Subject: Small parallel gripper for the dealer range

Dear colleagues,

We make handling components and sell them through dealers to builders of assembly machines. They want a small air-driven gripper with two parallel jaws that close on centre. We expect 1,000 a year. Dealers will stock one version, so it must suit both mountings below and be serviced with hand tools.

Each jaw travels 10 mm at 200 mm/s. At 6 bar each finger grips with 140 N, measured 30 mm below the jaws, and a 1.2 kg part sits between smooth fingers (friction 0.1). If the air fails, that part must not drop. Supply pressure sags to 4 bar, where the jaws must still open, and can reach 8 bar. Cells are dry but dusty, at 5 to 60 °C. We want a million cycles between greasings.

With jaws open and switches mounted, but no fingers or hose fittings, stay within 110 mm along the jaw travel, 65 mm front to back and 95 mm high. The limit on mass is 0.75 kg.

It must fit what customers own. The adapter plate above has four M5 screws on 42 x 16 mm, a 4 mm dowel 21 mm off centre and a 22 mm spigot, 3 mm long. A plate behind takes M5 screws from the front: two 42 mm apart, and two 64 mm apart 23.5 mm lower. Its two 4 mm dowels are 42 mm apart, 12 mm below the upper screws. Fingers bolt to the jaws' outer ends with four M5 screws on 12 x 13 mm and two 4 mm dowels 30 mm apart. Air comes by G1/8 at the side or M5 in front. Plain 4 mm proximity switches report open and closed.

It should leave our works for 150 euro or less. We have machining, grinding, sheet metal, welding and assembly, and regular suppliers of castings, mouldings, forgings, heat treatment, coatings, springs, printing and standard parts.

Kind regards,
Product management

---

## What must hold the part, and when

A 1.2 kg part weighs 11.8 N. Two smooth fingers at 140 N carry 2 x 0.1 x 140 = 28 N, so normal gripping has a factor of 2.4. For 8 bar I allow 250 N on a finger.

The harder case is lost air. Trapped air leaks away past the seals; a spring does not. So a spring closes the jaws, and the air must still overcome it at 4 bar.

## Turning one stroke into two

| Choice | Option | At the brief's limits | Result |
|---|---|---|---|
| Drive | Two opposed pistons, racks and pinion | Two bores and two sets of seals, against the cost aim | Out |
| | Bell cranks | A 10 mm arm swings 60° and its end rises 1.3 mm, so it needs slots as well as pivots | Out |
| | One slide with two sloping tracks | One moving piece drives and centres both jaws | Chosen |
| Slope from horizontal | 60° | 17.3 mm of piston travel; about 105 mm high | Out |
| | 30° | Grip falls to about 97 N at the same bore | Out |
| | 45° | 10 mm drives 10 mm; 83 mm high | Chosen |
| Guides | T-slots in a steel body | The body alone weighs about 0.8 kg | Out |
| | Pins held at their outer ends | 95 + 2 x 8 = 111 mm, and the finger faces are covered | Out |
| | Pins held in the middle | 95 mm with the jaws open | Chosen |

Piston travel enters the height three times: in the track, in the room under the slide and in the cylinder. That is why the steep slope fails.

## Bore and spring settle each other

The spring has 2.4 mm wire, 23.5 mm outside diameter and 4.75 active coils, which gives 7.6 N/mm. From 48.5 mm free it is fitted at 30 mm, with 140 N, and shortens to 20 mm when open, with 216 N.

A 27 mm bore would give the grip, but at 4 bar it makes 229 N, only 13 N more than the spring. A 30 mm bore makes 283 N. The rear-mounting bolts, 42 mm apart, still leave 3.25 mm of wall beside it.

Closing at 6 bar, the rod side gives 377 N. With the spring at its weakest that is 517 N, or 258 N a jaw. I estimate 35% lost in seals, rollers and cocked guides, which leaves 168 N. Opening leaves (424 - 216) / 2 x 0.65 = 68 N a jaw, so this gripper suits outside gripping.

## Slide, rollers and rod

Slide and rod are one piece, so there is no joint between them to work loose. The slide is 6 mm thick, with tracks 8.03 mm wide for 8 mm rollers. If one jaw meets the part first, it takes the whole 720 N of 8 bar air and spring. Its roller then presses with 720 x √2 = 1,020 N, so rollers and tracks are hardened and ground.

The same case pushes the rod sideways. It is worst with the jaws nearly closed, where air and spring give 643 N. The roller's force crosses the rod's axis 42.6 mm below the piston's guide band, and the bush carries 26.7 mm below it. So the bush sees 643 x 42.6 / 26.7 = 1,030 N, or 16 MPa on 10 x 6.6 mm. Bronze carries that, and the slide needs no guide of its own.

## Jaws that overhang their pins

Two lugs under the housing each grip the middle of one 8 mm pin with 0.03 mm of interference. The pin ends are ground to 7.96 mm, so they pass the lug's 7.97 mm seat unscored.

Each jaw has two bushes on each pin, over 18 mm. A 250 N finger load acts 41 mm below the pins: 250 x 41 / 10 / 2 = about 510 N a bush, or 8 MPa. With the jaws open each pin sees about 6.8 N m at the lug, which is 137 MPa. The bushes keep their full length on the pins' ground ends at both ends of travel.

A jaw has about 22 cm³. Steel would add 0.22 kg for the pair and break the mass limit, so the jaws are aluminium and the bushes take the wear. Bought bushes and shafting also serve the cost aim better than ball rails.

## Pieces and processes

At 1,000 a year a casting die saves little, since every bore, seat and thread still has to be cut.

| Piece | Material | Process, and what it asks |
|---|---|---|
| Housing | Aluminium 7075-T6 | Milled; cylinder steps all open upward for one set-up; hard anodised, then honed |
| Jaws | Aluminium 7075-T6 | Milled, hard anodised; one shape for both sides |
| Guide pins | Hardened shaft steel | Cut, ends ground |
| Slide with rod | 16MnCr5 | Milled, turned, case hardened, ground; relief groove beside the plate |
| Rollers | 100Cr6 | Turned, hardened, ground |
| Rod bush | Phosphor bronze | Turned in one chucking |
| Spring | Spring steel | Coiled, ends ground |
| Piston | Aluminium 7075-T6 | Turned; spring seat milled |
| End cover | Stainless 303 | Turned |
| Cover plate | Stainless 304 | Laser cut, bent |
| Flags | S355, nickel plated | Laser cut, bent; steel for the switches |
| Label | PET | Die cut |
| Switch brackets | Aluminium 6061-T6 | Milled, anodised |

PTFE-lined bushes, roller axles, O-rings, guide band, retaining ring, plugs and screws are bought.

## Dust, air and signals

A 1 mm channel wraps the lugs and the jaws' inner ends. It is 37.5 mm wide and overlaps each open jaw by 0.25 mm, so the pins stay covered between the jaws.

Each chamber has a G1/8 port on the left and a plugged M5 port in front. At 200 mm/s air runs through the front port's 2 mm duct at 707 x 0.2 / 3.14 = 45 m/s. No cable or hose moves with the jaws: each carries only a steel flag, and the switches sit on the housing. Their brackets slide on 12 mm slots, so a switch reaches any point of its flag's travel. The exception is the left one when a hose fitting sits in the lower front port: it then has to stay near the open end.

## Building and greasing it

1. Press in the rod bush with its seal. Bush the jaws and rollers.
2. In a nest, join slide, jaws, rollers and axles. Lift them into the housing from below.
3. Warm the housing to 80 °C and press the pins in through a jaw.
4. From above, add spring, piston, screw, end cover and retaining ring. With the jaws held closed, the screw reaches the rod and draws the piston down on the spring.
5. Fit cover plate, flags, plugs and label. Brackets are supplied loose, because they cover the lower mounting bolts.

Two M3 screws free the cover plate for greasing. One is at the back, so a rear-mounted gripper may have to come off its plate first.

The piston screw also lets the spring out when the piston seal is changed. First the air lines come off and the hand vent of the check valve, not yet in the model, is opened, since trapped air would throw the piston out. With the retaining ring out, the slide rises 0.3 mm until the rollers meet the ends of their tracks, and the end cover is free of the spring. The spring then has 48.5 - 30.3 = 18.2 mm to grow. A 16 mm screw sits 11.2 mm deep in the rod and would let go 7 mm too early, with 7.6 x 7 = 53 N behind the piston. The screw is therefore 25 mm long and sits 20.2 mm deep, so it still holds by 2 mm, or two and a half turns, when the spring is free. It draws the piston back down in the same way, with the jaws held closed until it bites, because the rod stands 10 mm lower when they are open.

## Check against the brief

| Target | Verdict |
|---|---|
| 1,000 a year | No casting or moulding tools needed; machine hours still to be worked out |
| 10 mm a jaw, on centre | Met; one slide drives both |
| 200 mm/s | To be tested |
| 140 N at 6 bar | 168 N calculated; losses to be tested |
| 1.2 kg | Met at rated grip, 28 N against 11.8 N |
| Part held without air | 140 / 2 = 70 N a jaw carries 14 N, enough at rest if friction resists the fall from full grip; shaken loose, 45 N a jaw carries only 9 N. Missed until a valve holds the air |
| Opens at 4 bar | 67 N left at the rod for friction; to be tested |
| 8 bar | Pins at 137 MPa with both fingers gripping, but 137 x 720 / 250 = 395 MPa if one finger takes all the force; fatigue at the lug's edge to be worked out, then tested |
| 110 x 65 x 95 mm | Met without the check valve: 95 x 56 x 83 mm, over the clamp screws. The valve may stand out 36 mm at the side or 23 mm in front |
| 0.75 kg | Met, about 0.65 kg, which leaves 0.1 kg for the valve |
| Dust, 5 to 60 °C | Shielded, not sealed; to be tested |
| A million cycles | Greasing planned at 1.5 million; to be tested. The spring swings between about 630 and 980 MPa and needs a fatigue calculation |
| Mountings, fingers, air | Met above: 42 x 16 mm, dowel at 21 mm, recess 22 x 3 mm; behind: 42 and 64 mm, 23.5 mm lower, dowels 42 mm apart, 12 mm lower; fingers: 12 x 13 mm, dowels 30 mm apart; air by G1/8. For M5 air, two G1/8 plugs must be added |
| Switches | 4 mm barrels fit; signals to be tested |
| Hand tools | Met for greasing, with hexagon keys; for the piston seal ring pliers serve as well, since the piston screw lets the 140 N spring out over its whole 18.2 mm without a fixture, but the end cover needs a blind thread to pull it out by. The seal change is still to be tested. Missed for the rod seal, shut in between rod and pressed bush: the bush needs a loose lip that lifts off from above |
| 150 euro | Not costed; prices for all pieces are needed before release. Bought bushes and shafting serve it, as does doing without casting and moulding tools |

The weak spots are my own trade-offs:

- Without air there is no reserve for a hard stop. So each gripper must come with a pilot-operated check valve, with a hand vent, screwed straight into the lower port to trap the closing air. Before release, a gripped 1.2 kg part must stay put when shaken with the air cut; how long the seals keep the air, whether the jaws still open at 4 bar, and whether the valve can be had for both lower ports, G1/8 and M5, and clears the housing's shoulder and the left switch bracket, has to be tested too, and the valve's price counts towards the 150 euro. The model still lacks this valve. Once its air has leaked away only the spring is left, so product management has yet to say how long the part must stay held. Doubling the spring would need 432 N to open, against 283 N at 4 bar.
- The stops have no cushion. Unthrottled, I estimate a blow of up to 2.5 kN when opening, so the instructions call for a throttle on the exhaust of both air lines, opened no further than 200 mm/s needs.
- Bush play of 0.06 mm over 18 mm lets a finger tip move about 0.14 mm either way before it is loaded.

design.py (build123d, millimetres) builds the pieces and their assembly, and ends with product, the parts list, where each made piece names the folder of its shop programs. Its other words: bodies: what moves as one, the first standing still; joins: how the copies of a body hold; joints: a tree, each at 0 in the pose drawn; flexible: thin and springy; stops: copies that meet at the end of a range; loops: pins that close a linkage; springs: their two ends; order: each copy with the way it comes from, and how far; show: about six seconds of the product at work; along: threaded on before the wire is fixed; beside: lies by the product; part_of: the larger machine; yearly: how many are made in a year; spec: the ratings, loads, sizes and flows of such a product; drives: what moves each axis; tools: tool points with their payload; tolerances: datums, sizes and fits that matter, by piece.

FILE: design.py
"""Two-jaw pneumatic parallel gripper, size 75, with closing spring.

A piston pulls a slide with two tracks in a V. A roller in each track moves one jaw along two guide pins.
 X is jaw travel, Z the piston axis, and the front is -Y."""
import math

from build123d import *


# Threads: major diameter, pitch, tap drill
M3, M5 = (3, 0.5, 2.5), (5, 0.8, 4.2)
G18 = (9.728, 0.907, 8.8)  # G1/8 to ISO 228, for the air fittings
M3_CLEAR, M5_CLEAR = 3.4, 5.5
M3_HEAD_D, M3_HEAD_H = 5.5, 3  # ISO 4762
M3_BUTTON_D, M3_BUTTON_H = 5.7, 1.65  # ISO 7380
LEAD_IN = 0.3
DRILL_POINT = 0.3  # length of a 118 degree point, in diameters

# Motion
STROKE = 10  # of the piston, and of each jaw
TRACK_ANGLE = 45

# Housing, outside
LENGTH, DEPTH, TOP_Z = 75, 42, 83
BLOCK_W, SHOULDER_Z, FLANGE_Z = 53, 37, 25
SHEET, PLATE_SUNK = 1, 0.2  # the cover plate lies under the housing's faces, so that the back seats on a flat plate
LUG_W, LUG_GAP, LUG_Z, LUG_CHAMFER = 16, 15, SHEET, 1
LUG_Y = DEPTH / 2 - PLATE_SUNK - SHEET
MOUNT_X, MOUNT_Y, DOWEL_D = 21, 8, 4  # M5 threads and an H7 hole for an ISO 8734 pin, to the robot's adapter plate
MOUNT_DEEP, MOUNT_DRILLED, DOWEL_DEEP, DOWEL_DRILLED, DOWEL_DRILL = 8, 10, 6, 7, 3.8
BOLTS = [(side * x, z) for x, z in ((21, 55), (32, 31.5)) for side in (-1, 1)]
BOLT_SINK_D = 9  # for ISO 4762 M5 heads
BOLT_SINK_DEEP = 12
BACK_DOWELS = [(side * MOUNT_X, 43) for side in (-1, 1)]  # locate it when it is bolted on by its back
BRACKET_X, BRACKET_Z, BRACKET_PITCH = 20, 33, 9
BRACKET_HOLES = [(side * BRACKET_X, BRACKET_Z + k * BRACKET_PITCH) for side in (-1, 1) for k in (0, 1)]
M3_DEEP, M3_DRILLED = 6, 7.5

# Air ports: the upper ones open the jaws, the lower ones close them
PORT_X, PORT_ZS = -10, (43.5, 75.5)
PORT_DEEP, PORT_DRILLED, PLUG_L = 6.2, 7.4, 5
DUCT_D, DUCT_ZS, DUCT_DEEP = 2, (43.5, 74.5), 16
SIDE_PORT_ZS = (46, 70.5)  # clear of the shoulder for a 14 mm hexagon, and of the mounting threads
SIDE_PORT_DEEP, SIDE_PORT_DRILLED = 8.8, 10.2  # ISO 16030: 7.4 of full thread and a bottoming tap's lead, in a flat hole
SIDE_DUCT_D, SIDE_DUCT_ZS, SIDE_DUCT_DEEP = 2.5, (46, 73.5), 15

MOUTH_D = 34  # H7, the register for the end cover
RING_GROOVE_D, RING_GROOVE_W, RING_TOP_Z = 35.7, 1.6, 81.5  # DIN 472 groove for a 34 bore
BORE_D, BORE_LEAD_IN, SEAT_Z, STOP_Z = 30, 0.5, 78.4, 52.5
WELL_D, FLOOR_Z, GLAND_D = 26, 41.5, 13  # the gland is the rod bush's seat, H7 through the whole floor
POCKET_L, POCKET_W, POCKET_Z = 48, 14, 35  # room for the slide

# Guides: h6 shafting, pressed into the lugs by its middle; each jaw runs on the ground ends in four PTFE-lined bushes
PIN_D, PIN_Y, PIN_Z, PIN_CHAMFER = 8, 13, 12.5, 0.5
PIN_L = LENGTH - 1  # ends inside the closed jaws, clear of the fingers
PIN_RUN_D = PIN_D - 0.04  # the ends have 0.06 of play in the bushes, and pass the lug's seat unscored
PRESS = 0.03  # interference of the guide pins
PIN_SEAT_D, PIN_CLEAR_D = PIN_D - PRESS, PIN_D + 0.3
BUSH_D, BUSH_L, BUSH_PLAY = 10, 8, 0.02  # ISO 3547 8 x 10 x 8 in an H7 seat, with its play on a shaft of full size
GREASE_GAP = 2  # between the two bushes of a seat
GUIDE_L = 2 * BUSH_L + GREASE_GAP

# Jaws
JAW_GAP, JAW_TOP_GAP = 0.3, 0.5  # to cover plate and lugs, and to the flange
JAW_X, JAW_END_X = LUG_W / 2 + 0.5, LENGTH / 2  # inner face
JAW_W, JAW_Z, JAW_TOP_Z = 2 * (LUG_Y - JAW_GAP), SHEET + JAW_GAP, FLANGE_Z - JAW_TOP_GAP
JAW_CHAMFER = 0.7  # clears the cover plate's bends
NOSE_X, NOSE_W, FORK_W, FORK_GAP, FORK_LEAD_IN = 0.5, LUG_GAP - 2 * JAW_GAP, 6.4, 0.5, 0.5
FINGER_Y, FINGER_ZS, FINGER_DOWEL_Y = 6, (6.5, 19.5), 15  # the user's fingers are screwed to the outer face
FINGER_HOLES = [(y, z) for y in (-FINGER_Y, FINGER_Y) for z in FINGER_ZS]
FINGER_DOWELS = [(y, FINGER_ZS[1]) for y in (-FINGER_DOWEL_Y, FINGER_DOWEL_Y)]
FINGER_DEEP, FINGER_DRILLED = 8, 10.5

# Rollers, slide and rod
ROLLER_X, ROLLER_Z, ROLLER_D = 5.5, 18, 8
ROLLER_BUSH_D = 5.5  # ISO 3547 4 x 5.5 x 6 in the roller's H7 bore
AXLE_D, AXLE_L, AXLE_SEAT_D, AXLE_SUNK, KNOCK_OUT_D = 4, 12, 3.97, 1, 2.5  # an h6 pin, pressed down to a shoulder
AXLE_CHAMFER, AXLE_SEAT_L = 0.6, AXLE_SUNK + AXLE_L
AXLE_REAMED = AXLE_SEAT_L - 0.5
TRACK_W = ROLLER_D + 0.03  # ground after hardening
# The piston meets its stops before a roller meets a track's end. The upper end runs on above the jaw, where the roller is fed in.
TRACK_OVERRUN, TRACK_FEED = 0.4, 1
TRACK_WAY = (math.cos(math.radians(TRACK_ANGLE)), math.sin(math.radians(TRACK_ANGLE)))
TRACK_L = TRACK_OVERRUN + STROKE / TRACK_WAY[1] + TRACK_FEED
SLIDE_T, SLIDE_CORNER = 6, 3
SLIDE_RIM, SLIDE_FLANK = 6.5, 7  # from a roller's path to the square edges, and to the slanted ones
SLIDE_Z = ROLLER_Z + STROKE + SLIDE_RIM  # its top edge, where the rod starts
SLIDE_HALF, SLIDE_H = ROLLER_X + STROKE + SLIDE_RIM, STROKE + 2 * SLIDE_RIM
SLIDE_CUT = SLIDE_FLANK / TRACK_WAY[1] - SLIDE_RIM
SLIDE_OUTLINE = [(-SLIDE_HALF, 0), (-SLIDE_HALF, -SLIDE_RIM - SLIDE_CUT), (-ROLLER_X - SLIDE_CUT, -SLIDE_H),
                 (ROLLER_X + SLIDE_CUT, -SLIDE_H), (SLIDE_HALF, -SLIDE_RIM - SLIDE_CUT), (SLIDE_HALF, 0)]
TRACK_X = ROLLER_X + (TRACK_L / 2 - TRACK_OVERRUN) * TRACK_WAY[0]  # middle of a track, on the slide
TRACK_Z = ROLLER_Z - SLIDE_Z + (TRACK_L / 2 - TRACK_OVERRUN) * TRACK_WAY[1]
FORK_FLOOR = ROLLER_Z - ROLLER_X - (SLIDE_FLANK + FORK_GAP) / TRACK_WAY[0]  # its height over x = 0
ROD_D, ROD_FIT, ROD_L, ROD_CHAMFER = 10, 0.04, 35.5, 0.5
RELIEF_D, RELIEF_W, ROD_TAPPED, ROD_DRILLED = 9.4, 1.6, 21.5, 24

# Rod bush, measured from the cylinder floor: the pressed spigot bears the rod, and the collar holds its seal
ROD_BUSH_SPIGOT, ROD_BUSH_D, ROD_BUSH_H = FLOOR_Z - POCKET_Z, 18, 5
SPIGOT_D = GLAND_D + 0.04  # 13 s7
ROD_GROOVE_D, ROD_GROOVE_W, ROD_GROOVE_H, ROD_LIP_D = 13.4, 2.6, 1.2, 10.2

# Piston, measured from the rim of its skirt
PISTON_Z = STOP_Z + STROKE
PISTON_D, PISTON_H, CROWN_D, CROWN_H, PISTON_BOSS_D, PISTON_BOSS_H = 29.7, 10.5, 27, 12, 16, 12.5
CUP_D, CUP_H, HUB_H, PILOT_H = 24.6, 9, 4.5, 7.5
HUB_FILLET = 1  # at the open stop, the crown carries the blow from the hub to the skirt
PISTON_GROOVE_D, PISTON_GROOVE_W, PISTON_GROOVE_H = 26.6, 2.6, 6.9
BAND_GROOVE_D, BAND_GROOVE_W, BAND_GROOVE_H = 26.9, 4.2, 1.5  # for 4 x 1.55 guide strip
BAND_W, BAND_PLAY, BAND_SPLIT = 4, 0.06, 1  # the band keeps the piston's aluminium off the bore's
STEM_SEAL_D, STEM_SEAL_DEEP, STEM_HOLE_D, SINK_D = 7.6, 0.8, 5.3, 11.6
PISTON_SCREW_L, PISTON_SCREW_HEAD_D = 25, 11.2  # still in the rod's thread when the spring has reached its free length

# Closing spring, ground and shot peened: 7.6 N/mm, 140 N closed and 216 N open, which 4 bar (283 N) overcomes.
# Without air it keeps 1.2 kg between fingers with a friction of 0.1. Open, it is 3.8 mm from solid.
SPRING_D, SPRING_WIRE, SPRING_COILS, SPRING_FREE = 23.5, 2.4, 4.75, 48.5
SPRING_FITTED = PISTON_Z + CUP_H - FLOOR_Z

# End cover, measured from its underside, and its retaining ring. Its flange centres it; spring or air holds it up against the ring.
COVER_Z = PISTON_Z + PISTON_BOSS_H
COVER_FIT, COVER_GROOVE_D, COVER_GROOVE_W = 0.04, 27.6, 2
COVER_FLANGE_D, COVER_FLANGE, COVER_CHAMFER = MOUTH_D - 0.02, 1.5, 0.2
COVER_LAND = 0.7  # keeps the seal below the bore's lead-in
COVER_BOSS_D, CENTRING_D, CENTRING_DEEP = 26, 22, 3  # centring recess 22 H7
RING_T, RING_INNER_D, RING_OFFSET, RING_OPENING, RING_TURN = 1.5, 29.5, 0.3, 6, 105
RING_LUG_D, RING_EYE_D, RING_EYE_R, RING_EYE_ANGLE = 3.5, 1.7, 15.8, 18
COVER_SUNK = 0.2  # under the mounting face, so that the adapter bears on the housing
COVER_H = TOP_Z - COVER_SUNK - COVER_Z
COVER_FLANGE_H = RING_TOP_Z - RING_T - COVER_FLANGE - COVER_Z
COVER_GROOVE_H = COVER_FLANGE_H - COVER_LAND - COVER_GROOVE_W

# Cover plate, flags and label
PLATE_W, PLATE_H, PLATE_SCREW_Z, SCREW_L = 37.5, FLANGE_Z - 0.3, 21.5, 6
PLATE_Y = LUG_Y + SHEET
PLATE_BEND_R, PLATE_HOLE_D = 1, 3.6  # the hole takes up the scatter of the bends
BACK_SCREW_Z, BACK_SCREW_HEAD_D, BACK_HOLE_D = 20, 6.72, 5.4  # ISO 10642 M3, flush with the plate
FLAG_X, FLAG_Z, FLAG_T = 23.5, 5.2, 1.5
FLAG_BEND_R = 1.5 * FLAG_T
FLAG_W, FLAG_FOOT, FLAG_WAIST, FLAG_CORNER, FLAG_H, TONGUE_W, TONGUE_L = 7, 3.5, 1.5, 1.5, 13, 3, 9.5
FLAG_DEEP, FLAG_DRILLED = 5.3, 6.1  # passes under the bush seat
LABEL_W, LABEL_H, LABEL_R, LABEL_Z, LABEL_T = 16, 15, 2, 59.5, 0.1

# Sensor brackets, measured from the switch's axis. Screwed to the front, each slides on its two slots along a flag's whole travel:
# the right one is set to report the jaws closed, the left one open. 0.6 N m on the fixing screws, 0.3 on the clamp screw.
BRACKET_L, BRACKET_W, BRACKET_T, BRACKET_NOSE, CLAMP_X = 25, 18, 11, 7.5, 4.6
SWITCH_D = 4  # H7, for a plain 4 mm barrel to IEC 60947-5-2; a key passes it to the screws over the flag's whole travel
SWITCH_OVERRUN = 1  # a switch can be set so far past each end of its flag's travel
SLOT_L, SLOT_X = STROKE + 2 * SWITCH_OVERRUN, BRACKET_X - FLAG_X - STROKE / 2  # between centres, and its middle
RECESS_W, RECESS_FLOOR = 6.2, 1.5  # sinks the fixing screws' heads, so that the switch passes over them
RECESS_X = SLOT_X + SLOT_L / 2  # centre of its round end
SLIT_W, SLIT_X = 1, -10  # the slit runs on past the bore, so that the upper jaw springs
CLAMP_SCREW_L, BRACKET_SCREW_L = 10, 6
BRACKET_PLACES = [(72, 3), (96, 3)]
BRACKET_SCREW_PLACES = [(86 + 7 * k, -20) for k in range(4)]


def drilled(steps, point=True, lead_in=LEAD_IN):
    """A hole that runs down from z = 0 in steps of (diameter, depth), with a chamfered mouth and the drill's point."""
    outline, top = [(0, 0), (steps[0][0] / 2 + lead_in, 0)], lead_in
    for d, depth in steps:
        outline += [(d / 2, -top), (d / 2, -depth)]
        top = depth
    outline.append((0, -top - point * DRILL_POINT * steps[-1][0]))
    with BuildPart() as hole:
        with BuildSketch(Plane.XZ):
            Polygon(*dict.fromkeys(outline), align=None)
        revolve(axis=Axis.Z)
    return hole.part


def tapped(thread, depth, drill_depth):
    return drilled([(thread[0], depth), (thread[2], drill_depth)], lead_in=0)


def dowel_hole():
    return drilled([(DOWEL_D, DOWEL_DEEP), (DOWEL_DRILL, DOWEL_DRILLED)])


def facing(normal, points):
    """Planes at these points of a face, for holes that go into it."""
    return [Plane(point, z_dir=normal) for point in points]


UP, DOWN, FRONT, BACK, LEFT, RIGHT = (0, 0, 1), (0, 0, -1), (0, -1, 0), (0, 1, 0), (-1, 0, 0), (1, 0, 0)
STANDING, HANGING = (Align.CENTER, Align.CENTER, Align.MIN), (Align.CENTER, Align.CENTER, Align.MAX)


def make_housing():
    with BuildPart() as housing:
        # Cylinder block and flange
        with BuildSketch(Plane.XZ):
            for width, bottom, top in ((BLOCK_W, SHOULDER_Z, TOP_Z), (LENGTH, FLANGE_Z, SHOULDER_Z)):
                with Locations((0, bottom)):
                    Rectangle(width, top - bottom, align=(Align.CENTER, Align.MIN))
        extrude(amount=DEPTH / 2, both=True)

        # Two lugs that hold the guide pins, set back for the cover plate, and the slide's pocket between them
        with Locations((0, 0, LUG_Z)):
            Box(LUG_W, 2 * LUG_Y, FLANGE_Z - LUG_Z, align=STANDING)
        Box(LENGTH, LUG_GAP, FLANGE_Z, align=STANDING, mode=Mode.SUBTRACT)
        chamfer(housing.edges().filter_by(Axis.X).group_by(Axis.Z)[0], LUG_CHAMFER)
        with BuildSketch(Plane.XY.offset(FLANGE_Z)):
            SlotOverall(POCKET_L, POCKET_W)
        extrude(amount=POCKET_Z - FLANGE_Z, mode=Mode.SUBTRACT)

        # Mouth with ring groove, bore, spring well and the rod bush's seat
        with BuildSketch(Plane.XZ):
            mouth, groove, bore, gland = MOUTH_D / 2, RING_GROOVE_D / 2, BORE_D / 2, GLAND_D / 2
            Polygon((0, TOP_Z), (mouth + LEAD_IN, TOP_Z), (mouth, TOP_Z - LEAD_IN), (mouth, RING_TOP_Z), (groove, RING_TOP_Z),
                    (groove, RING_TOP_Z - RING_GROOVE_W), (mouth, RING_TOP_Z - RING_GROOVE_W), (mouth, SEAT_Z),
                    (bore + BORE_LEAD_IN, SEAT_Z), (bore, SEAT_Z - BORE_LEAD_IN), (bore, STOP_Z), (WELL_D / 2, STOP_Z),
                    (WELL_D / 2, FLOOR_Z), (gland + LEAD_IN, FLOOR_Z), (gland, FLOOR_Z - LEAD_IN), (gland, POCKET_Z),
                    (0, POCKET_Z), align=None)
        revolve(axis=Axis.Z, mode=Mode.SUBTRACT)

        # Mounting end: four threads and a dowel hole
        with Locations((0, 0, TOP_Z)):
            with GridLocations(2 * MOUNT_X, 2 * MOUNT_Y, 2, 2):
                add(tapped(M5, MOUNT_DEEP, MOUNT_DRILLED), mode=Mode.SUBTRACT)
            with Locations((MOUNT_X, 0)):
                add(dowel_hole(), mode=Mode.SUBTRACT)

        # Front: bolt holes, bracket threads, air ports and their ducts
        with Locations(*facing(FRONT, [(x, -DEPTH / 2, z) for x, z in BOLTS])):
            add(drilled([(BOLT_SINK_D, BOLT_SINK_DEEP), (M5_CLEAR, DEPTH)], lead_in=0), mode=Mode.SUBTRACT)
        with Locations(*facing(FRONT, [(x, -DEPTH / 2, z) for x, z in BRACKET_HOLES])):
            add(tapped(M3, M3_DEEP, M3_DRILLED), mode=Mode.SUBTRACT)
        with Locations(*facing(FRONT, [(PORT_X, -DEPTH / 2, z) for z in PORT_ZS])):
            add(tapped(M5, PORT_DEEP, PORT_DRILLED), mode=Mode.SUBTRACT)
        with Locations(*facing(FRONT, [(PORT_X, -DEPTH / 2, z) for z in DUCT_ZS])):
            add(drilled([(DUCT_D, DUCT_DEEP)], lead_in=0), mode=Mode.SUBTRACT)

        # Back: two dowel holes
        with Locations(*facing(BACK, [(x, DEPTH / 2, z) for x, z in BACK_DOWELS])):
            add(dowel_hole(), mode=Mode.SUBTRACT)

        # Left side: the second pair of air ports
        with Locations(*facing(LEFT, [(-BLOCK_W / 2, 0, z) for z in SIDE_PORT_ZS])):
            add(drilled([(G18[0], SIDE_PORT_DEEP), (G18[2], SIDE_PORT_DRILLED)], point=False, lead_in=0), mode=Mode.SUBTRACT)
        with Locations(*facing(LEFT, [(-BLOCK_W / 2, 0, z) for z in SIDE_DUCT_ZS])):
            add(drilled([(SIDE_DUCT_D, SIDE_DUCT_DEEP)], lead_in=0), mode=Mode.SUBTRACT)

        # Lugs: pin seats, and threads for the cover plate; the one at the back is countersunk
        with Locations(*facing(LEFT, [(-LUG_W / 2, y, PIN_Z) for y in (-PIN_Y, PIN_Y)])):
            add(drilled([(PIN_SEAT_D, LUG_W)]), mode=Mode.SUBTRACT)
        with Locations(*facing(FRONT, [(0, -LUG_Y, PLATE_SCREW_Z)])):
            add(tapped(M3, M3_DEEP, M3_DRILLED), mode=Mode.SUBTRACT)
        with Locations(*facing(BACK, [(0, LUG_Y, BACK_SCREW_Z)])):
            add(drilled([(M3[0], M3_DEEP), (M3[2], M3_DRILLED)], lead_in=(BACK_HOLE_D - M3[0]) / 2), mode=Mode.SUBTRACT)
    return housing.part


def make_jaw():
    """The right jaw; turned half round it is the left one."""
    with BuildPart() as jaw:
        with Locations((JAW_X, 0, JAW_Z)):
            Box(JAW_END_X - JAW_X, JAW_W, JAW_TOP_Z - JAW_Z, align=(Align.MIN, Align.CENTER, Align.MIN))
        chamfer(jaw.edges().filter_by(Axis.X).group_by(Axis.Z)[0], JAW_CHAMFER)

        # Forked nose that carries the roller between the lugs, with a lead-in for the slide
        with Locations((NOSE_X, 0, JAW_Z)):
            Box(JAW_X - NOSE_X, NOSE_W, JAW_TOP_Z - JAW_Z, align=(Align.MIN, Align.CENTER, Align.MIN))
        with BuildSketch(Plane.XZ):
            Polygon((0, FORK_FLOOR), (FLANGE_Z - FORK_FLOOR, FLANGE_Z), (0, FLANGE_Z), align=None)
        extrude(amount=FORK_W / 2, both=True, mode=Mode.SUBTRACT)
        with BuildSketch():
            mouth, throat = FORK_W / 2 + FORK_LEAD_IN, NOSE_X + FORK_LEAD_IN
            Polygon((NOSE_X, -mouth), (throat, -FORK_W / 2), (throat, FORK_W / 2), (NOSE_X, mouth), align=None)
        extrude(amount=JAW_TOP_Z, mode=Mode.SUBTRACT)

        # Axle seat, with a shoulder in the far cheek and a hole to drive the axle out
        with Locations(*facing(FRONT, [(ROLLER_X, -NOSE_W / 2, ROLLER_Z)])):
            add(drilled([(AXLE_SEAT_D, AXLE_REAMED), (DOWEL_DRILL, AXLE_SEAT_L), (KNOCK_OUT_D, NOSE_W)], point=False), mode=Mode.SUBTRACT)

        # Bush seats
        with Locations(*facing(LEFT, [(JAW_X, y, PIN_Z) for y in (-PIN_Y, PIN_Y)])):
            add(drilled([(BUSH_D, GUIDE_L)], point=False), mode=Mode.SUBTRACT)

        # Finger face, with the holes through which the guide pins go in
        with Locations(*facing(RIGHT, [(JAW_END_X, y, PIN_Z) for y in (-PIN_Y, PIN_Y)])):
            add(drilled([(PIN_CLEAR_D, JAW_END_X - JAW_X)], point=False), mode=Mode.SUBTRACT)
        with Locations(*facing(RIGHT, [(JAW_END_X, y, z) for y, z in FINGER_HOLES])):
            add(tapped(M5, FINGER_DEEP, FINGER_DRILLED), mode=Mode.SUBTRACT)
        with Locations(*facing(RIGHT, [(JAW_END_X, y, z) for y, z in FINGER_DOWELS])):
            add(dowel_hole(), mode=Mode.SUBTRACT)

        # A flag thread in each flank
        with Locations(*facing(FRONT, [(FLAG_X, -JAW_W / 2, FLAG_Z)]), *facing(BACK, [(FLAG_X, JAW_W / 2, FLAG_Z)])):
            add(tapped(M3, FLAG_DEEP, FLAG_DRILLED), mode=Mode.SUBTRACT)
    return jaw.part


def make_slide():
    """The origin is where the rod leaves the plate."""
    with BuildPart() as slide:
        with BuildSketch(Plane.XZ) as plate:
            Polygon(*SLIDE_OUTLINE, align=None)
            fillet(plate.vertices(), SLIDE_CORNER)
            for side in (-1, 1):
                with Locations((side * TRACK_X, TRACK_Z)):
                    SlotCenterToCenter(TRACK_L, TRACK_W, rotation=side * TRACK_ANGLE, mode=Mode.SUBTRACT)
        extrude(amount=SLIDE_T / 2, both=True)
        Cylinder(RELIEF_D / 2, RELIEF_W, align=STANDING)
        with Locations((0, 0, RELIEF_W)):
            Cylinder((ROD_D - ROD_FIT) / 2, ROD_L - RELIEF_W, align=STANDING)
        chamfer(slide.edges().sort_by(Axis.Z)[-1], ROD_CHAMFER)
        with Locations((0, 0, ROD_L)):
            add(tapped(M5, ROD_TAPPED, ROD_DRILLED), mode=Mode.SUBTRACT)
    return slide.part


def make_roller():
    with BuildPart() as roller:
        Cylinder(ROLLER_D / 2, SLIDE_T)
        chamfer(roller.edges().filter_by(GeomType.CIRCLE), LEAD_IN)
        with Locations(*facing(DOWN, [(0, 0, -SLIDE_T / 2)]), *facing(UP, [(0, 0, SLIDE_T / 2)])):
            add(drilled([(ROLLER_BUSH_D, SLIDE_T)], point=False), mode=Mode.SUBTRACT)
    return roller.part


def make_guide_pin():
    with BuildPart() as pin:
        Cylinder(PIN_RUN_D / 2, PIN_L)
        chamfer(pin.edges().filter_by(GeomType.CIRCLE), PIN_CHAMFER)

        # The land that is pressed into the lug
        Cylinder(PIN_D / 2, LUG_W)
    return pin.part


def make_rod_bush():
    """Guides the rod, holds its seal and centres the spring. The origin is on the cylinder floor."""
    with BuildPart() as bush:
        Cylinder(ROD_BUSH_D / 2, ROD_BUSH_H, align=STANDING)
        Cylinder(SPIGOT_D / 2, ROD_BUSH_SPIGOT, align=HANGING)
        Hole(ROD_D / 2)

        # Seal groove, and the lip above it, which stays clear of the rod
        with Locations((0, 0, ROD_GROOVE_H)):
            Cylinder(ROD_GROOVE_D / 2, ROD_GROOVE_W, align=STANDING, mode=Mode.SUBTRACT)
            Cylinder(ROD_LIP_D / 2, ROD_BUSH_H, align=STANDING, mode=Mode.SUBTRACT)
        rims = bush.edges().filter_by(GeomType.CIRCLE).group_by(Axis.Z)
        chamfer(rims[0] + rims[-1], LEAD_IN)
    return bush.part


def make_piston():
    with BuildPart() as piston:
        # Skirt, crown and stop boss; the air spreads through the step round the crown
        Cylinder(PISTON_D / 2, PISTON_H, align=STANDING)
        chamfer(piston.edges().filter_by(GeomType.CIRCLE), LEAD_IN)
        Cylinder(CROWN_D / 2, CROWN_H, align=STANDING)
        Cylinder(PISTON_BOSS_D / 2, PISTON_BOSS_H, align=STANDING)

        # Grooves for the seal and the guide band
        for root, width, height in ((PISTON_GROOVE_D, PISTON_GROOVE_W, PISTON_GROOVE_H), (BAND_GROOVE_D, BAND_GROOVE_W, BAND_GROOVE_H)):
            with BuildSketch(Plane.XY.offset(height)):
                Circle(BORE_D / 2)
                Circle(root / 2, mode=Mode.SUBTRACT)
            extrude(amount=width, mode=Mode.SUBTRACT)

        # Spring cup round the hub, pilot for the rod, recess for the small seal, and the countersunk screw hole
        with Locations(*facing(DOWN, [(0, 0, 0)])):
            add(drilled([(CUP_D, CUP_H)], point=False), mode=Mode.SUBTRACT)
        with Locations((0, 0, CUP_H)):
            Cylinder(PISTON_BOSS_D / 2, CUP_H - HUB_H, align=HANGING)
        cup_floor = piston.edges().filter_by(GeomType.CIRCLE).filter_by_position(Axis.Z, CUP_H, CUP_H)
        fillet(cup_floor.sort_by(SortBy.RADIUS)[0], HUB_FILLET)
        with Locations(*facing(DOWN, [(0, 0, HUB_H)])):
            add(drilled([(ROD_D, PILOT_H - HUB_H), (STEM_SEAL_D, PILOT_H - HUB_H + STEM_SEAL_DEEP)], point=False), mode=Mode.SUBTRACT)
        with Locations((0, 0, PISTON_BOSS_H)):
            CounterSinkHole(STEM_HOLE_D / 2, SINK_D / 2, counter_sink_angle=90)
    return piston.part


def make_end_cover():
    with BuildPart() as cover:
        Cylinder((BORE_D - COVER_FIT) / 2, COVER_FLANGE_H, align=STANDING)
        chamfer(cover.edges().sort_by(Axis.Z)[0], LEAD_IN)
        with BuildSketch(Plane.XY.offset(COVER_GROOVE_H)):
            Circle(BORE_D / 2)
            Circle(COVER_GROOVE_D / 2, mode=Mode.SUBTRACT)
        extrude(amount=COVER_GROOVE_W, mode=Mode.SUBTRACT)
        with Locations((0, 0, COVER_FLANGE_H)):
            Cylinder(COVER_FLANGE_D / 2, COVER_FLANGE, align=STANDING)
        flange_rims = cover.edges().filter_by(GeomType.CIRCLE).group_by(SortBy.RADIUS)[-1]
        chamfer(flange_rims.sort_by(Axis.Z)[0], COVER_CHAMFER)
        Cylinder(COVER_BOSS_D / 2, COVER_H, align=STANDING)
        chamfer(cover.edges().sort_by(Axis.Z)[-1], LEAD_IN)
        with Locations((0, 0, COVER_H)):
            add(drilled([(CENTRING_D, CENTRING_DEEP)], point=False), mode=Mode.SUBTRACT)
    return cover.part


def make_closing_spring():
    with BuildPart() as spring:
        Cylinder(SPRING_D / 2, SPRING_FITTED, align=STANDING)
        Hole(SPRING_D / 2 - SPRING_WIRE)
    return spring.part


def make_cover_plate():
    """A channel that wraps the lugs and keeps the grease in."""
    with BuildPart() as plate:
        with BuildSketch(Plane.YZ) as section:
            Rectangle(2 * PLATE_Y, PLATE_H, align=(Align.CENTER, Align.MIN))
            with Locations((0, SHEET)):
                Rectangle(2 * LUG_Y, PLATE_H, align=(Align.CENTER, Align.MIN), mode=Mode.SUBTRACT)
            fillet(section.vertices().group_by(Axis.Y)[1], PLATE_BEND_R)
            fillet(section.vertices().group_by(Axis.Y)[0], PLATE_BEND_R + SHEET)
        extrude(amount=PLATE_W / 2, both=True)
        with Locations(*facing(FRONT, [(0, -PLATE_Y, PLATE_SCREW_Z)])):
            Hole(PLATE_HOLE_D / 2, SHEET)
        with Locations(*facing(BACK, [(0, PLATE_Y, BACK_SCREW_Z)])):
            CounterSinkHole(BACK_HOLE_D / 2, BACK_SCREW_HEAD_D / 2, SHEET, counter_sink_angle=90)
    return plate.part


def make_flag():
    """The origin is the screw hole on the face that lies on the jaw; the tongue points to -Y."""
    outside = FLAG_BEND_R + FLAG_T
    bend_z = FLAG_H - outside
    with BuildPart() as flag:
        with BuildSketch(Plane.XZ) as blade:
            half = [(FLAG_W / 2, -FLAG_FOOT), (FLAG_W / 2, FLAG_WAIST), (TONGUE_W / 2, bend_z)]
            Polygon(*half, *[(-x, z) for x, z in reversed(half)], align=None)
            fillet(blade.vertices().group_by(Axis.Y)[0], FLAG_CORNER)
            Circle(M3_CLEAR / 2, mode=Mode.SUBTRACT)
        extrude(amount=FLAG_T)
        revolve(flag.faces().sort_by(Axis.Z)[-1], Axis((0, -outside, bend_z), RIGHT), 90)
        extrude(flag.faces().filter_by(Plane.XZ).sort_by(Axis.Y)[0], TONGUE_L - outside, dir=FRONT)
    return flag.part


def make_sensor_bracket():
    """It lies on its seat; the origin is under the middle of the switch's bore."""
    with BuildPart() as bracket:
        with Locations((BRACKET_NOSE, 0)):
            Box(BRACKET_L, BRACKET_W, BRACKET_T, align=(Align.MAX, Align.CENTER, Align.MIN))

        # Bore for the switch, slit out to the end
        with Locations(*facing(FRONT, [(0, -BRACKET_W / 2, BRACKET_T / 2)])):
            add(drilled([(SWITCH_D, BRACKET_W)], point=False), mode=Mode.SUBTRACT)
        with Locations((SLIT_X, 0, BRACKET_T / 2)):
            Box(BRACKET_L, BRACKET_W, SLIT_W, align=(Align.MIN, Align.CENTER, Align.CENTER), mode=Mode.SUBTRACT)

        # Two fixing slots, each in the floor of a recess that runs out at the far end
        with BuildSketch():
            with Locations((SLOT_X, 0)), GridLocations(0, BRACKET_PITCH, 1, 2):
                SlotCenterToCenter(SLOT_L, M3_CLEAR)
        extrude(amount=RECESS_FLOOR, mode=Mode.SUBTRACT)
        with BuildSketch(Plane.XY.offset(RECESS_FLOOR)):
            with Locations((RECESS_X - BRACKET_L / 2, 0)), GridLocations(0, BRACKET_PITCH, 1, 2):
                SlotCenterToCenter(BRACKET_L, RECESS_W)
        extrude(amount=BRACKET_T, mode=Mode.SUBTRACT)

        # The clamp screw's hole, which is tapped under the slit
        with Locations((CLAMP_X, 0, BRACKET_T)):
            add(drilled([(M3_CLEAR, BRACKET_T / 2), (M3[0], BRACKET_T)], point=False, lead_in=0), mode=Mode.SUBTRACT)
    return bracket.part


def make_type_label():
    with BuildPart() as label:
        with BuildSketch():
            RectangleRounded(LABEL_W, LABEL_H, LABEL_R)
        extrude(amount=LABEL_T)
    return label.part


# Bought parts
def hex_socket(across_flats, depth):
    with BuildPart() as socket:
        with BuildSketch():
            RegularPolygon(across_flats / 2, 6, major_radius=False)
        extrude(amount=-depth)
    return socket.part


def make_cap_screw(length):
    """ISO 4762 M3"""
    with BuildPart() as screw:
        Cylinder(M3_HEAD_D / 2, M3_HEAD_H, align=STANDING)
        Cylinder(M3[0] / 2, length, align=HANGING)
        rims = screw.edges().filter_by(GeomType.CIRCLE).sort_by(Axis.Z)
        chamfer([rims[0], rims[-1]], LEAD_IN)
        with Locations((0, 0, M3_HEAD_H)):
            add(hex_socket(2.5, 1.65), mode=Mode.SUBTRACT)
    return screw.part


def make_button_screw(length):
    """ISO 7380 M3"""
    with BuildPart() as screw:
        Cylinder(M3_BUTTON_D / 2, M3_BUTTON_H, align=STANDING)
        fillet(screw.edges().sort_by(Axis.Z)[-1], 1.4)
        Cylinder(M3[0] / 2, length, align=HANGING)
        chamfer(screw.edges().sort_by(Axis.Z)[0], LEAD_IN)
        with Locations((0, 0, M3_BUTTON_H)):
            add(hex_socket(2, 1.1), mode=Mode.SUBTRACT)
    return screw.part


def make_set_screw(thread, length):
    """ISO 4026"""
    with BuildPart() as screw:
        Cylinder(thread[0] / 2, length, align=HANGING)
        chamfer(screw.edges().sort_by(Axis.Z)[0], 0.12 * thread[0])
        add(hex_socket(thread[0] / 2, 0.39 * length), mode=Mode.SUBTRACT)
    return screw.part


def make_countersunk_screw(thread, length, head_d, key):
    """ISO 10642"""
    head, shank = head_d / 2, thread[0] / 2
    with BuildPart() as screw:
        Cone(shank, head, head - shank, align=HANGING)
        Cylinder(shank, length, align=HANGING)
        chamfer(screw.edges().sort_by(Axis.Z)[0], 0.1 * thread[0])
        add(hex_socket(key, 0.44 * thread[0]), mode=Mode.SUBTRACT)
    return screw.part


def make_lined_bush(shaft_d, outside_d, length):
    """ISO 3547, steel-backed bronze with a PTFE lining, as it sits in its seat"""
    with BuildPart() as bush:
        Cylinder(outside_d / 2, length)
        chamfer(bush.edges().filter_by(GeomType.CIRCLE), LEAD_IN)
        Hole((shaft_d + BUSH_PLAY) / 2)
    return bush.part


def make_roller_axle():
    with BuildPart() as axle:
        Cylinder(AXLE_D / 2, AXLE_L, align=STANDING)
        chamfer(axle.edges().filter_by(GeomType.CIRCLE), AXLE_CHAMFER)
    return axle.part


def make_o_ring(bore, cord):
    with BuildPart() as ring:
        Torus((bore + cord) / 2, cord / 2)
    return ring.part


def make_guide_band():
    with BuildPart() as band:
        with BuildSketch():
            Circle((BORE_D - BAND_PLAY) / 2)
            Circle(BAND_GROOVE_D / 2, mode=Mode.SUBTRACT)
            Rectangle(BORE_D, BAND_SPLIT, align=(Align.MIN, Align.CENTER), mode=Mode.SUBTRACT)
        extrude(amount=BAND_W / 2, both=True)
    return band.part


def make_retaining_ring():
    """As it sits in its groove. Closed to the mouth's diameter it still passes the cover's boss."""
    with BuildPart() as ring:
        with BuildSketch():
            Circle(RING_GROOVE_D / 2)
            with Locations((RING_OFFSET, 0)):
                Circle(RING_INNER_D / 2, mode=Mode.SUBTRACT)
            with PolarLocations(RING_EYE_R, 2, -RING_EYE_ANGLE, 2 * RING_EYE_ANGLE, endpoint=True):
                Circle(RING_LUG_D / 2)
                Circle(RING_EYE_D / 2, mode=Mode.SUBTRACT)
            Rectangle(MOUTH_D, RING_OPENING, align=(Align.MIN, Align.CENTER), mode=Mode.SUBTRACT)
        extrude(amount=RING_T)
    return ring.part

PISTON_SEAL_Z = PISTON_Z + PISTON_GROOVE_H + PISTON_GROOVE_W / 2
COVER_SEAL_Z = COVER_Z + COVER_GROOVE_H + COVER_GROOVE_W / 2
ROD_SEAL_Z = FLOOR_Z + ROD_GROOVE_H + ROD_GROOVE_W / 2
BUSH_XS = (JAW_X + GUIDE_L - BUSH_L / 2, JAW_X + BUSH_L / 2)  # on the seat's shoulder, and flush with its mouth
SIDES = (1, -1)  # right, left

if __name__ == "__main__":
    jaw, pin, roller, axle = make_jaw(), make_guide_pin(), make_roller(), make_roller_axle()
    bush, roller_bush = make_lined_bush(PIN_D, BUSH_D, BUSH_L), make_lined_bush(AXLE_D, ROLLER_BUSH_D, SLIDE_T)
    flag, screw, plug = make_flag(), make_cap_screw(SCREW_L), make_set_screw(M5, PLUG_L)
    bracket, clamp_screw, bracket_screw = make_sensor_bracket(), make_cap_screw(CLAMP_SCREW_L), make_button_screw(BRACKET_SCREW_L)
    to_front, to_back = Rot(90, 0, 0), Rot(-90, 0, 0)
    lean = math.atan((M3_BUTTON_D - M3[0]) / 2 / (BRACKET_SCREW_L - LEAD_IN))
    lying = Pos(0, 0, M3_BUTTON_D / 2 * math.cos(lean)) * Rot(90 - math.degrees(lean), 0, 0)
    assembly = Compound(children=[
        Location() * make_housing(),  # Housing-1
        Location() * jaw,  # Jaw-1
        Rot(0, 0, 180) * jaw,  # Jaw-2
        *[Pos(side * x, y, PIN_Z) * Rot(0, 90, 0) * bush for side in SIDES for x in BUSH_XS for y in (-PIN_Y, PIN_Y)],  # Guide bush
        *[Pos(0, y, PIN_Z) * Rot(0, 90, 0) * pin for y in (-PIN_Y, PIN_Y)],  # Guide pin
        Pos(0, 0, SLIDE_Z) * make_slide(),  # Slide-1
        *[Pos(side * ROLLER_X, 0, ROLLER_Z) * to_front * roller for side in SIDES],  # Roller
        *[Pos(side * ROLLER_X, 0, ROLLER_Z) * to_front * roller_bush for side in SIDES],  # Roller bush
        *[Rot(0, 0, turn) * Pos(ROLLER_X, AXLE_SEAT_L - NOSE_W / 2, ROLLER_Z) * to_front * axle for turn in (0, 180)],  # Roller axle
        Pos(0, 0, ROD_SEAL_Z) * make_o_ring(10, 2),  # Rod seal-1
        Pos(0, 0, FLOOR_Z) * make_rod_bush(),  # Rod bush-1
        Pos(0, 0, FLOOR_Z) * make_closing_spring(),  # Closing spring-1
        Pos(0, 0, PISTON_Z) * make_piston(),  # Piston-1
        Pos(0, 0, PISTON_SEAL_Z) * make_o_ring(26, 2),  # Piston seal-1
        Pos(0, 0, PISTON_Z + BAND_GROOVE_H + BAND_GROOVE_W / 2) * make_guide_band(),  # Guide band-1
        Pos(0, 0, PISTON_Z + PILOT_H + STEM_SEAL_DEEP / 2) * make_o_ring(5, 1),  # Screw seal-1
        Pos(0, 0, COVER_Z - (SINK_D - PISTON_SCREW_HEAD_D) / 2) * make_countersunk_screw(M5, PISTON_SCREW_L, PISTON_SCREW_HEAD_D, 3),  # Piston screw-1
        Pos(0, 0, COVER_Z) * make_end_cover(),  # End cover-1
        Pos(0, 0, COVER_SEAL_Z) * make_o_ring(27, 1.5),  # Cover seal-1
        Pos(0, 0, RING_TOP_Z - RING_T) * Rot(0, 0, RING_TURN) * make_retaining_ring(),  # Retaining ring-1
        Location() * make_cover_plate(),  # Cover plate-1
        Pos(0, -PLATE_Y, PLATE_SCREW_Z) * to_front * screw,  # Plate screw-1
        Pos(0, PLATE_Y, BACK_SCREW_Z) * to_back * make_countersunk_screw(M3, SCREW_L, BACK_SCREW_HEAD_D, 2),  # Back screw-1
        *[Pos(side * FLAG_X, -JAW_W / 2, FLAG_Z) * flag for side in SIDES],  # Flag
        *[Pos(side * FLAG_X, -JAW_W / 2 - FLAG_T, FLAG_Z) * to_front * screw for side in SIDES],  # Flag screw
        *[Pos(PORT_X, -DEPTH / 2, z) * to_front * plug for z in PORT_ZS],  # Port plug
        Pos(0, -DEPTH / 2, LABEL_Z) * to_front * make_type_label(),  # Type label-1
        *[Pos(at) * Rot(0, 0, -90) * bracket for at in BRACKET_PLACES],  # Sensor bracket
        *[Pos(at) * Pos(0, -CLAMP_X, BRACKET_T) * clamp_screw for at in BRACKET_PLACES],  # Clamp screw
        *[Pos(at) * lying * bracket_screw for at in BRACKET_SCREW_PLACES],  # Bracket screw
    ])

TRACK_WAYS = [[side * TRACK_WAY[0], 0, TRACK_WAY[1]] for side in SIDES]
UP_THE_TRACKS = [[v * (TRACK_L - TRACK_OVERRUN) for v in way] for way in TRACK_WAYS]
BLACK = "#26262b anodised aluminium"
BRACKET_SCREWS = [f"Bracket screw-{k + 1}" for k in range(len(BRACKET_SCREW_PLACES))]

product = {
    "name": "Two-jaw pneumatic parallel gripper, size 75, spring closed",
    "yearly": 1000,
    "pieces": {
        "Housing": {"folder": "housing", "material": "aluminium 7075-T6", "finish": BLACK},
        "Jaw": {"folder": "jaw", "material": "aluminium 7075-T6", "finish": BLACK},
        "Guide pin": {"folder": "guide_pin", "material": "hardened shaft steel", "finish": "steel"},
        "Slide": {"folder": "slide", "material": "case-hardening steel 16MnCr5", "finish": "steel"},
        "Roller": {"folder": "roller", "material": "bearing steel 100Cr6", "finish": "steel"},
        "Rod bush": {"folder": "rod_bush", "material": "phosphor bronze", "finish": "bronze"},
        "Closing spring": {"folder": "closing_spring", "material": "spring steel", "finish": "steel"},
        "Piston": {"folder": "piston", "material": "aluminium 7075-T6", "finish": "aluminium"},
        "End cover": {"folder": "end_cover", "material": "stainless steel 303", "finish": "stainless steel"},
        "Cover plate": {"folder": "cover_plate", "material": "stainless steel 304", "finish": "stainless steel"},
        "Flag": {"folder": "flag", "material": "structural steel S355", "finish": "nickel"},
        "Type label": {"folder": "type_label", "material": "PET", "finish": "#c8c8c8 plastic"},
        "Sensor bracket": {"folder": "sensor_bracket", "material": "aluminium 6061-T6", "finish": BLACK},
        "Guide bush": {"bought": "PTFE-lined wrapped plain bush ISO 3547 8 x 10 x 8", "material": "PTFE-lined bronze on steel", "finish": "bronze", "grams": 1.7},
        "Roller bush": {"bought": "PTFE-lined wrapped plain bush ISO 3547 4 x 5.5 x 6", "material": "PTFE-lined bronze on steel", "finish": "bronze", "grams": 0.5},
        "Roller axle": {"bought": "hardened dowel pin 4 h6 x 12", "material": "bearing steel 100Cr6", "finish": "steel", "grams": 1.2},
        "Piston screw": {"bought": "ISO10642 M5x25"},
        "Plate screw": {"bought": "ISO4762 M3x6", "finish": "zinc steel"},
        "Back screw": {"bought": "ISO10642 M3x6", "finish": "zinc steel"},
        "Clamp screw": {"bought": "ISO4762 M3x10", "finish": "zinc steel"},
        "Bracket screw": {"bought": "ISO7380 M3x6", "finish": "zinc steel"},
        "Flag screw": {"bought": "ISO4762 M3x6", "finish": "zinc steel"},
        "Port plug": {"bought": "ISO4026 M5x5", "finish": "zinc steel"},
        "Rod seal": {"bought": "ORING 10x2", "material": "rubber NBR"},
        "Piston seal": {"bought": "ORING 26x2", "material": "rubber NBR"},
        "Screw seal": {"bought": "ORING 5x1", "material": "rubber NBR"},
        "Cover seal": {"bought": "ORING 27x1.5", "material": "rubber NBR"},
        "Guide band": {"bought": "split piston guide ring, bronze-filled PTFE strip 4 x 1.55 for a 30 bore", "material": "PTFE", "finish": "brown plastic", "grams": 1.2, "flexible": True},
        "Retaining ring": {"bought": "inverted internal retaining ring (circlip) JV 34 x 1.5", "material": "spring steel", "finish": "blackened steel", "grams": 3, "flexible": True},
    },
    "bodies": {
        "housing": ["Housing-1"],
        "piston": ["Piston-1", "Piston seal-1", "Guide band-1", "Screw seal-1", "Piston screw-1", "Slide-1"],
        "right jaw": ["Jaw-1", *[f"Guide bush-{k}" for k in (1, 2, 3, 4)], "Roller axle-1", "Flag-1", "Flag screw-1"],
        "left jaw": ["Jaw-2", *[f"Guide bush-{k}" for k in (5, 6, 7, 8)], "Roller axle-2", "Flag-2", "Flag screw-2"],
        "right roller": ["Roller-1", "Roller bush-1"],
        "left roller": ["Roller-2", "Roller bush-2"],
    },
    "joins": [
        *[[f"Guide bush-{k}", "Jaw-1", "press"] for k in (1, 2, 3, 4)],
        *[[f"Guide bush-{k}", "Jaw-2", "press"] for k in (5, 6, 7, 8)],
        ["Guide pin-1", "Housing-1", "press"], ["Guide pin-2", "Housing-1", "press"],
        ["Roller bush-1", "Roller-1", "press"], ["Roller bush-2", "Roller-2", "press"],
        ["Roller axle-1", "Jaw-1", "press"], ["Roller axle-2", "Jaw-2", "press"],
        ["Rod bush-1", "Housing-1", "press"],  # wetted with sealant
        ["Retaining ring-1", "Housing-1", "snap"],  # closed with pliers, and let go in its groove
        ["Guide band-1", "Piston-1", "snap"],  # sprung open, and laid in its groove
        # Medium threadlocker, which a key undoes: 4 N m on the piston screw, 1.2 on the M3 screws.
        # On the piston screw's long thread it covers only 5 mm, or the key would not undo it.
        ["Piston screw-1", "Slide-1", "glue"],
        ["Flag screw-1", "Jaw-1", "glue"], ["Flag screw-2", "Jaw-2", "glue"],
        ["Plate screw-1", "Housing-1", "glue"], ["Back screw-1", "Housing-1", "glue"],
        ["Port plug-1", "Housing-1", "glue"], ["Port plug-2", "Housing-1", "glue"],  # thread sealant
        ["Type label-1", "Housing-1", "glue"],
    ],
    "joints": [
        {"name": "piston", "type": "slide", "on": "housing", "moves": "piston", "at": [0, 0, PISTON_Z], "axis": DOWN, "range": [0, STROKE]},
        {"name": "right jaw", "type": "slide", "on": "housing", "moves": "right jaw", "at": [JAW_X + GUIDE_L / 2, 0, PIN_Z], "axis": RIGHT, "range": [0, STROKE]},
        {"name": "left jaw", "type": "slide", "on": "housing", "moves": "left jaw", "at": [-JAW_X - GUIDE_L / 2, 0, PIN_Z], "axis": LEFT, "range": [0, STROKE]},
        {"name": "right roller", "type": "hinge", "on": "right jaw", "moves": "right roller", "at": [ROLLER_X, 0, ROLLER_Z], "axis": BACK},
        {"name": "left roller", "type": "hinge", "on": "left jaw", "moves": "left roller", "at": [-ROLLER_X, 0, ROLLER_Z], "axis": BACK},
    ],
    "loops": [
        {"between": ["piston", "right roller"], "type": "slot", "at": [ROLLER_X, 0, ROLLER_Z], "axis": BACK, "along": TRACK_WAYS[0]},
        {"between": ["piston", "left roller"], "type": "slot", "at": [-ROLLER_X, 0, ROLLER_Z], "axis": BACK, "along": TRACK_WAYS[1]},
    ],
    "stops": [
        {"joint": "piston", "at": 0, "between": ["Piston-1", "End cover-1"]},
        {"joint": "piston", "at": STROKE, "between": ["Piston-1", "Housing-1"]},
    ],
    "springs": [{"copy": "Closing spring-1", "from": ["housing", [0, 0, FLOOR_Z]], "to": ["piston", [0, 0, FLOOR_Z + SPRING_FITTED]]}],
    # Air at 6 bar gives 424 N on the piston's top and 377 N on its rod side; 8 bar is the limit.
    # There are no electrics: the valve, the proximity switches and the stop circuit belong to the host machine.
    "drives": [{"joint": "piston", "by": ["Housing-1", "Piston-1"], "rated": 377, "peak": 503, "speed": 200, "brake": False}],
    "tools": [{"on": "Jaw-1", "at": [JAW_END_X, 0, PIN_Z], "payload_kg": 0.6},
              {"on": "Jaw-2", "at": [-JAW_END_X, 0, PIN_Z], "payload_kg": 0.6}],
    # Grease: lithium soap with PTFE, NLGI 2, fit for NBR. It goes on the bore, the rod and the seals, into both tracks and into
    # the gaps between the guide bushes. The tracks and pins are greased again every 1.5 million cycles, with the cover plate off.
    "order": [
        {"put": ["Housing-1"]},
        {"group": "gland", "steps": [{"put": ["Rod bush-1"]}, {"put": ["Rod seal-1"], "from": UP, "travel": 10}]},
        {"put": ["@gland"], "from": UP, "travel": 50},
        {"group": "right jaw", "steps": [{"put": ["Jaw-1"]}, {"put": ["Guide bush-1", "Guide bush-2"], "from": LEFT, "travel": 30},
                                         {"put": ["Guide bush-3", "Guide bush-4"], "from": LEFT, "travel": 20}]},
        {"group": "left jaw", "steps": [{"put": ["Jaw-2"]}, {"put": ["Guide bush-5", "Guide bush-6"], "from": RIGHT, "travel": 30},
                                        {"put": ["Guide bush-7", "Guide bush-8"], "from": RIGHT, "travel": 20}]},
        {"group": "right roller", "steps": [{"put": ["Roller-1"]}, {"put": ["Roller bush-1"], "from": FRONT, "travel": 10}]},
        {"group": "left roller", "steps": [{"put": ["Roller-2"]}, {"put": ["Roller bush-2"], "from": FRONT, "travel": 10}]},
        # A nest holds the slide upright and each jaw by its dowel holes, until the guide pins are in. A roller is fed into the upper
        # end of its track, above the fork, and runs down to the lower end, which lines it up for the axle.
        {"group": "mechanism", "steps": [
            {"put": ["Slide-1"]},
            {"put": ["@right jaw"], "from": RIGHT, "travel": 30},
            {"put": ["@right roller"], "path": [UP_THE_TRACKS[0], [0, -15, 0]]},
            {"put": ["Roller axle-1"], "from": FRONT, "travel": 35},
            {"put": ["@left jaw"], "from": LEFT, "travel": 30},
            {"put": ["@left roller"], "path": [UP_THE_TRACKS[1], [0, -15, 0]]},
            {"put": ["Roller axle-2"], "from": BACK, "travel": 35}]},
        {"put": ["@mechanism"], "from": DOWN, "travel": 75},
        # The housing is warmed to 80 C, and the punch stops on the finger face with the pin centred
        {"put": ["Guide pin-1", "Guide pin-2"], "from": LEFT, "travel": 80},
        {"put": ["Closing spring-1"], "from": UP, "travel": 45},
        {"group": "piston", "steps": [{"put": ["Piston-1"]}, {"put": ["Piston seal-1"], "from": UP, "travel": 15},
                                      {"put": ["Guide band-1"], "from": DOWN, "travel": 10}, {"put": ["Screw seal-1"], "from": DOWN, "travel": 20}]},
        {"put": ["@piston"], "from": UP, "travel": 30},  # it stands on the free spring until its screw draws it down
        {"put": ["Piston screw-1"], "from": UP, "travel": 30},
        {"group": "cover", "steps": [{"put": ["End cover-1"]}, {"put": ["Cover seal-1"], "from": DOWN, "travel": 10}]},
        {"put": ["@cover"], "from": UP, "travel": 15},
        {"put": ["Retaining ring-1"], "from": UP, "travel": 10},
        {"put": ["Cover plate-1"], "from": DOWN, "travel": 30},
        {"put": ["Back screw-1"], "from": BACK, "travel": 12},
        {"put": ["Plate screw-1"], "from": FRONT, "travel": 12},
        {"put": ["Flag-1", "Flag-2"], "from": FRONT, "travel": 12},
        {"put": ["Flag screw-1", "Flag screw-2"], "from": FRONT, "travel": 18},
        {"put": ["Port plug-1", "Port plug-2"], "from": FRONT, "travel": 12},
        {"put": ["Type label-1"], "from": FRONT, "travel": 12},
        {"put": ["Sensor bracket-1", "Sensor bracket-2"], "from": UP, "travel": 15},
        {"put": ["Clamp screw-1", "Clamp screw-2"], "from": UP, "travel": 15},
        {"put": BRACKET_SCREWS, "from": UP, "travel": 15},
    ],
    "show": [
        {"move": {"piston": STROKE}, "seconds": 1.5},
        {"move": {"piston": 0}, "seconds": 1.5},
        {"move": {"piston": STROKE}, "seconds": 1},
        {"move": {"piston": STROKE / 2}, "seconds": 1},
        {"move": {"piston": 0}, "seconds": 1},
    ],
    "beside": ["Sensor bracket-1", "Sensor bracket-2", "Clamp screw-1", "Clamp screw-2", *BRACKET_SCREWS],
    "part_of": "robot or handling axis",
    "tolerances": {"Rod bush": {"features": [{"at": [SPIGOT_D / 2, 0, -ROD_BUSH_SPIGOT / 2], "size": [-0.012, 0.006]}]}},  # 13 s7
    "spec": {
        "size": [None, 50, TOP_Z],
        "grams": 600,
        "mates": [["Housing-1", "G1/8"], ["Housing-1", "M5"], ["Jaw-1", "M5"]],
        # Rated grip at 6 bar, on fingers that grip 30 below the jaws. Air and spring together give 165 N or more a jaw;
        # opening, against the spring, gives about 70 N. Without air the spring closes with 45 N a jaw, and keeps a grip of 70 N.
        "work": [{"drive": "piston", "by": "fluid", "out": "right jaw", "travel": STROKE, "newtons": 140, "rated": 377}],
        "loads": [{"in": "Housing-1", "bar": 8}, {"joint": "piston", "newtons": 720},  # 8 bar and the spring together
                  {"on": "Jaw-1", "newtons": 250, "way": RIGHT, "at": [JAW_END_X, 0, JAW_Z - 30]}],  # the grip at 8 bar, on a finger
        "flows": [
            {"of": "air", "bar": 6, "in": [1 - BLOCK_W / 2, 0, SIDE_PORT_ZS[1]], "out": [-(CROWN_D + BORE_D) / 4, 0, PISTON_Z + CROWN_H - 0.5], "bore": DUCT_D},
            {"of": "air", "bar": 6, "in": [1 - BLOCK_W / 2, 0, SIDE_PORT_ZS[0]], "out": [(SPRING_D + BORE_D) / 4, 0, STOP_Z + STROKE / 2], "bore": DUCT_D},
        ],
    },
}
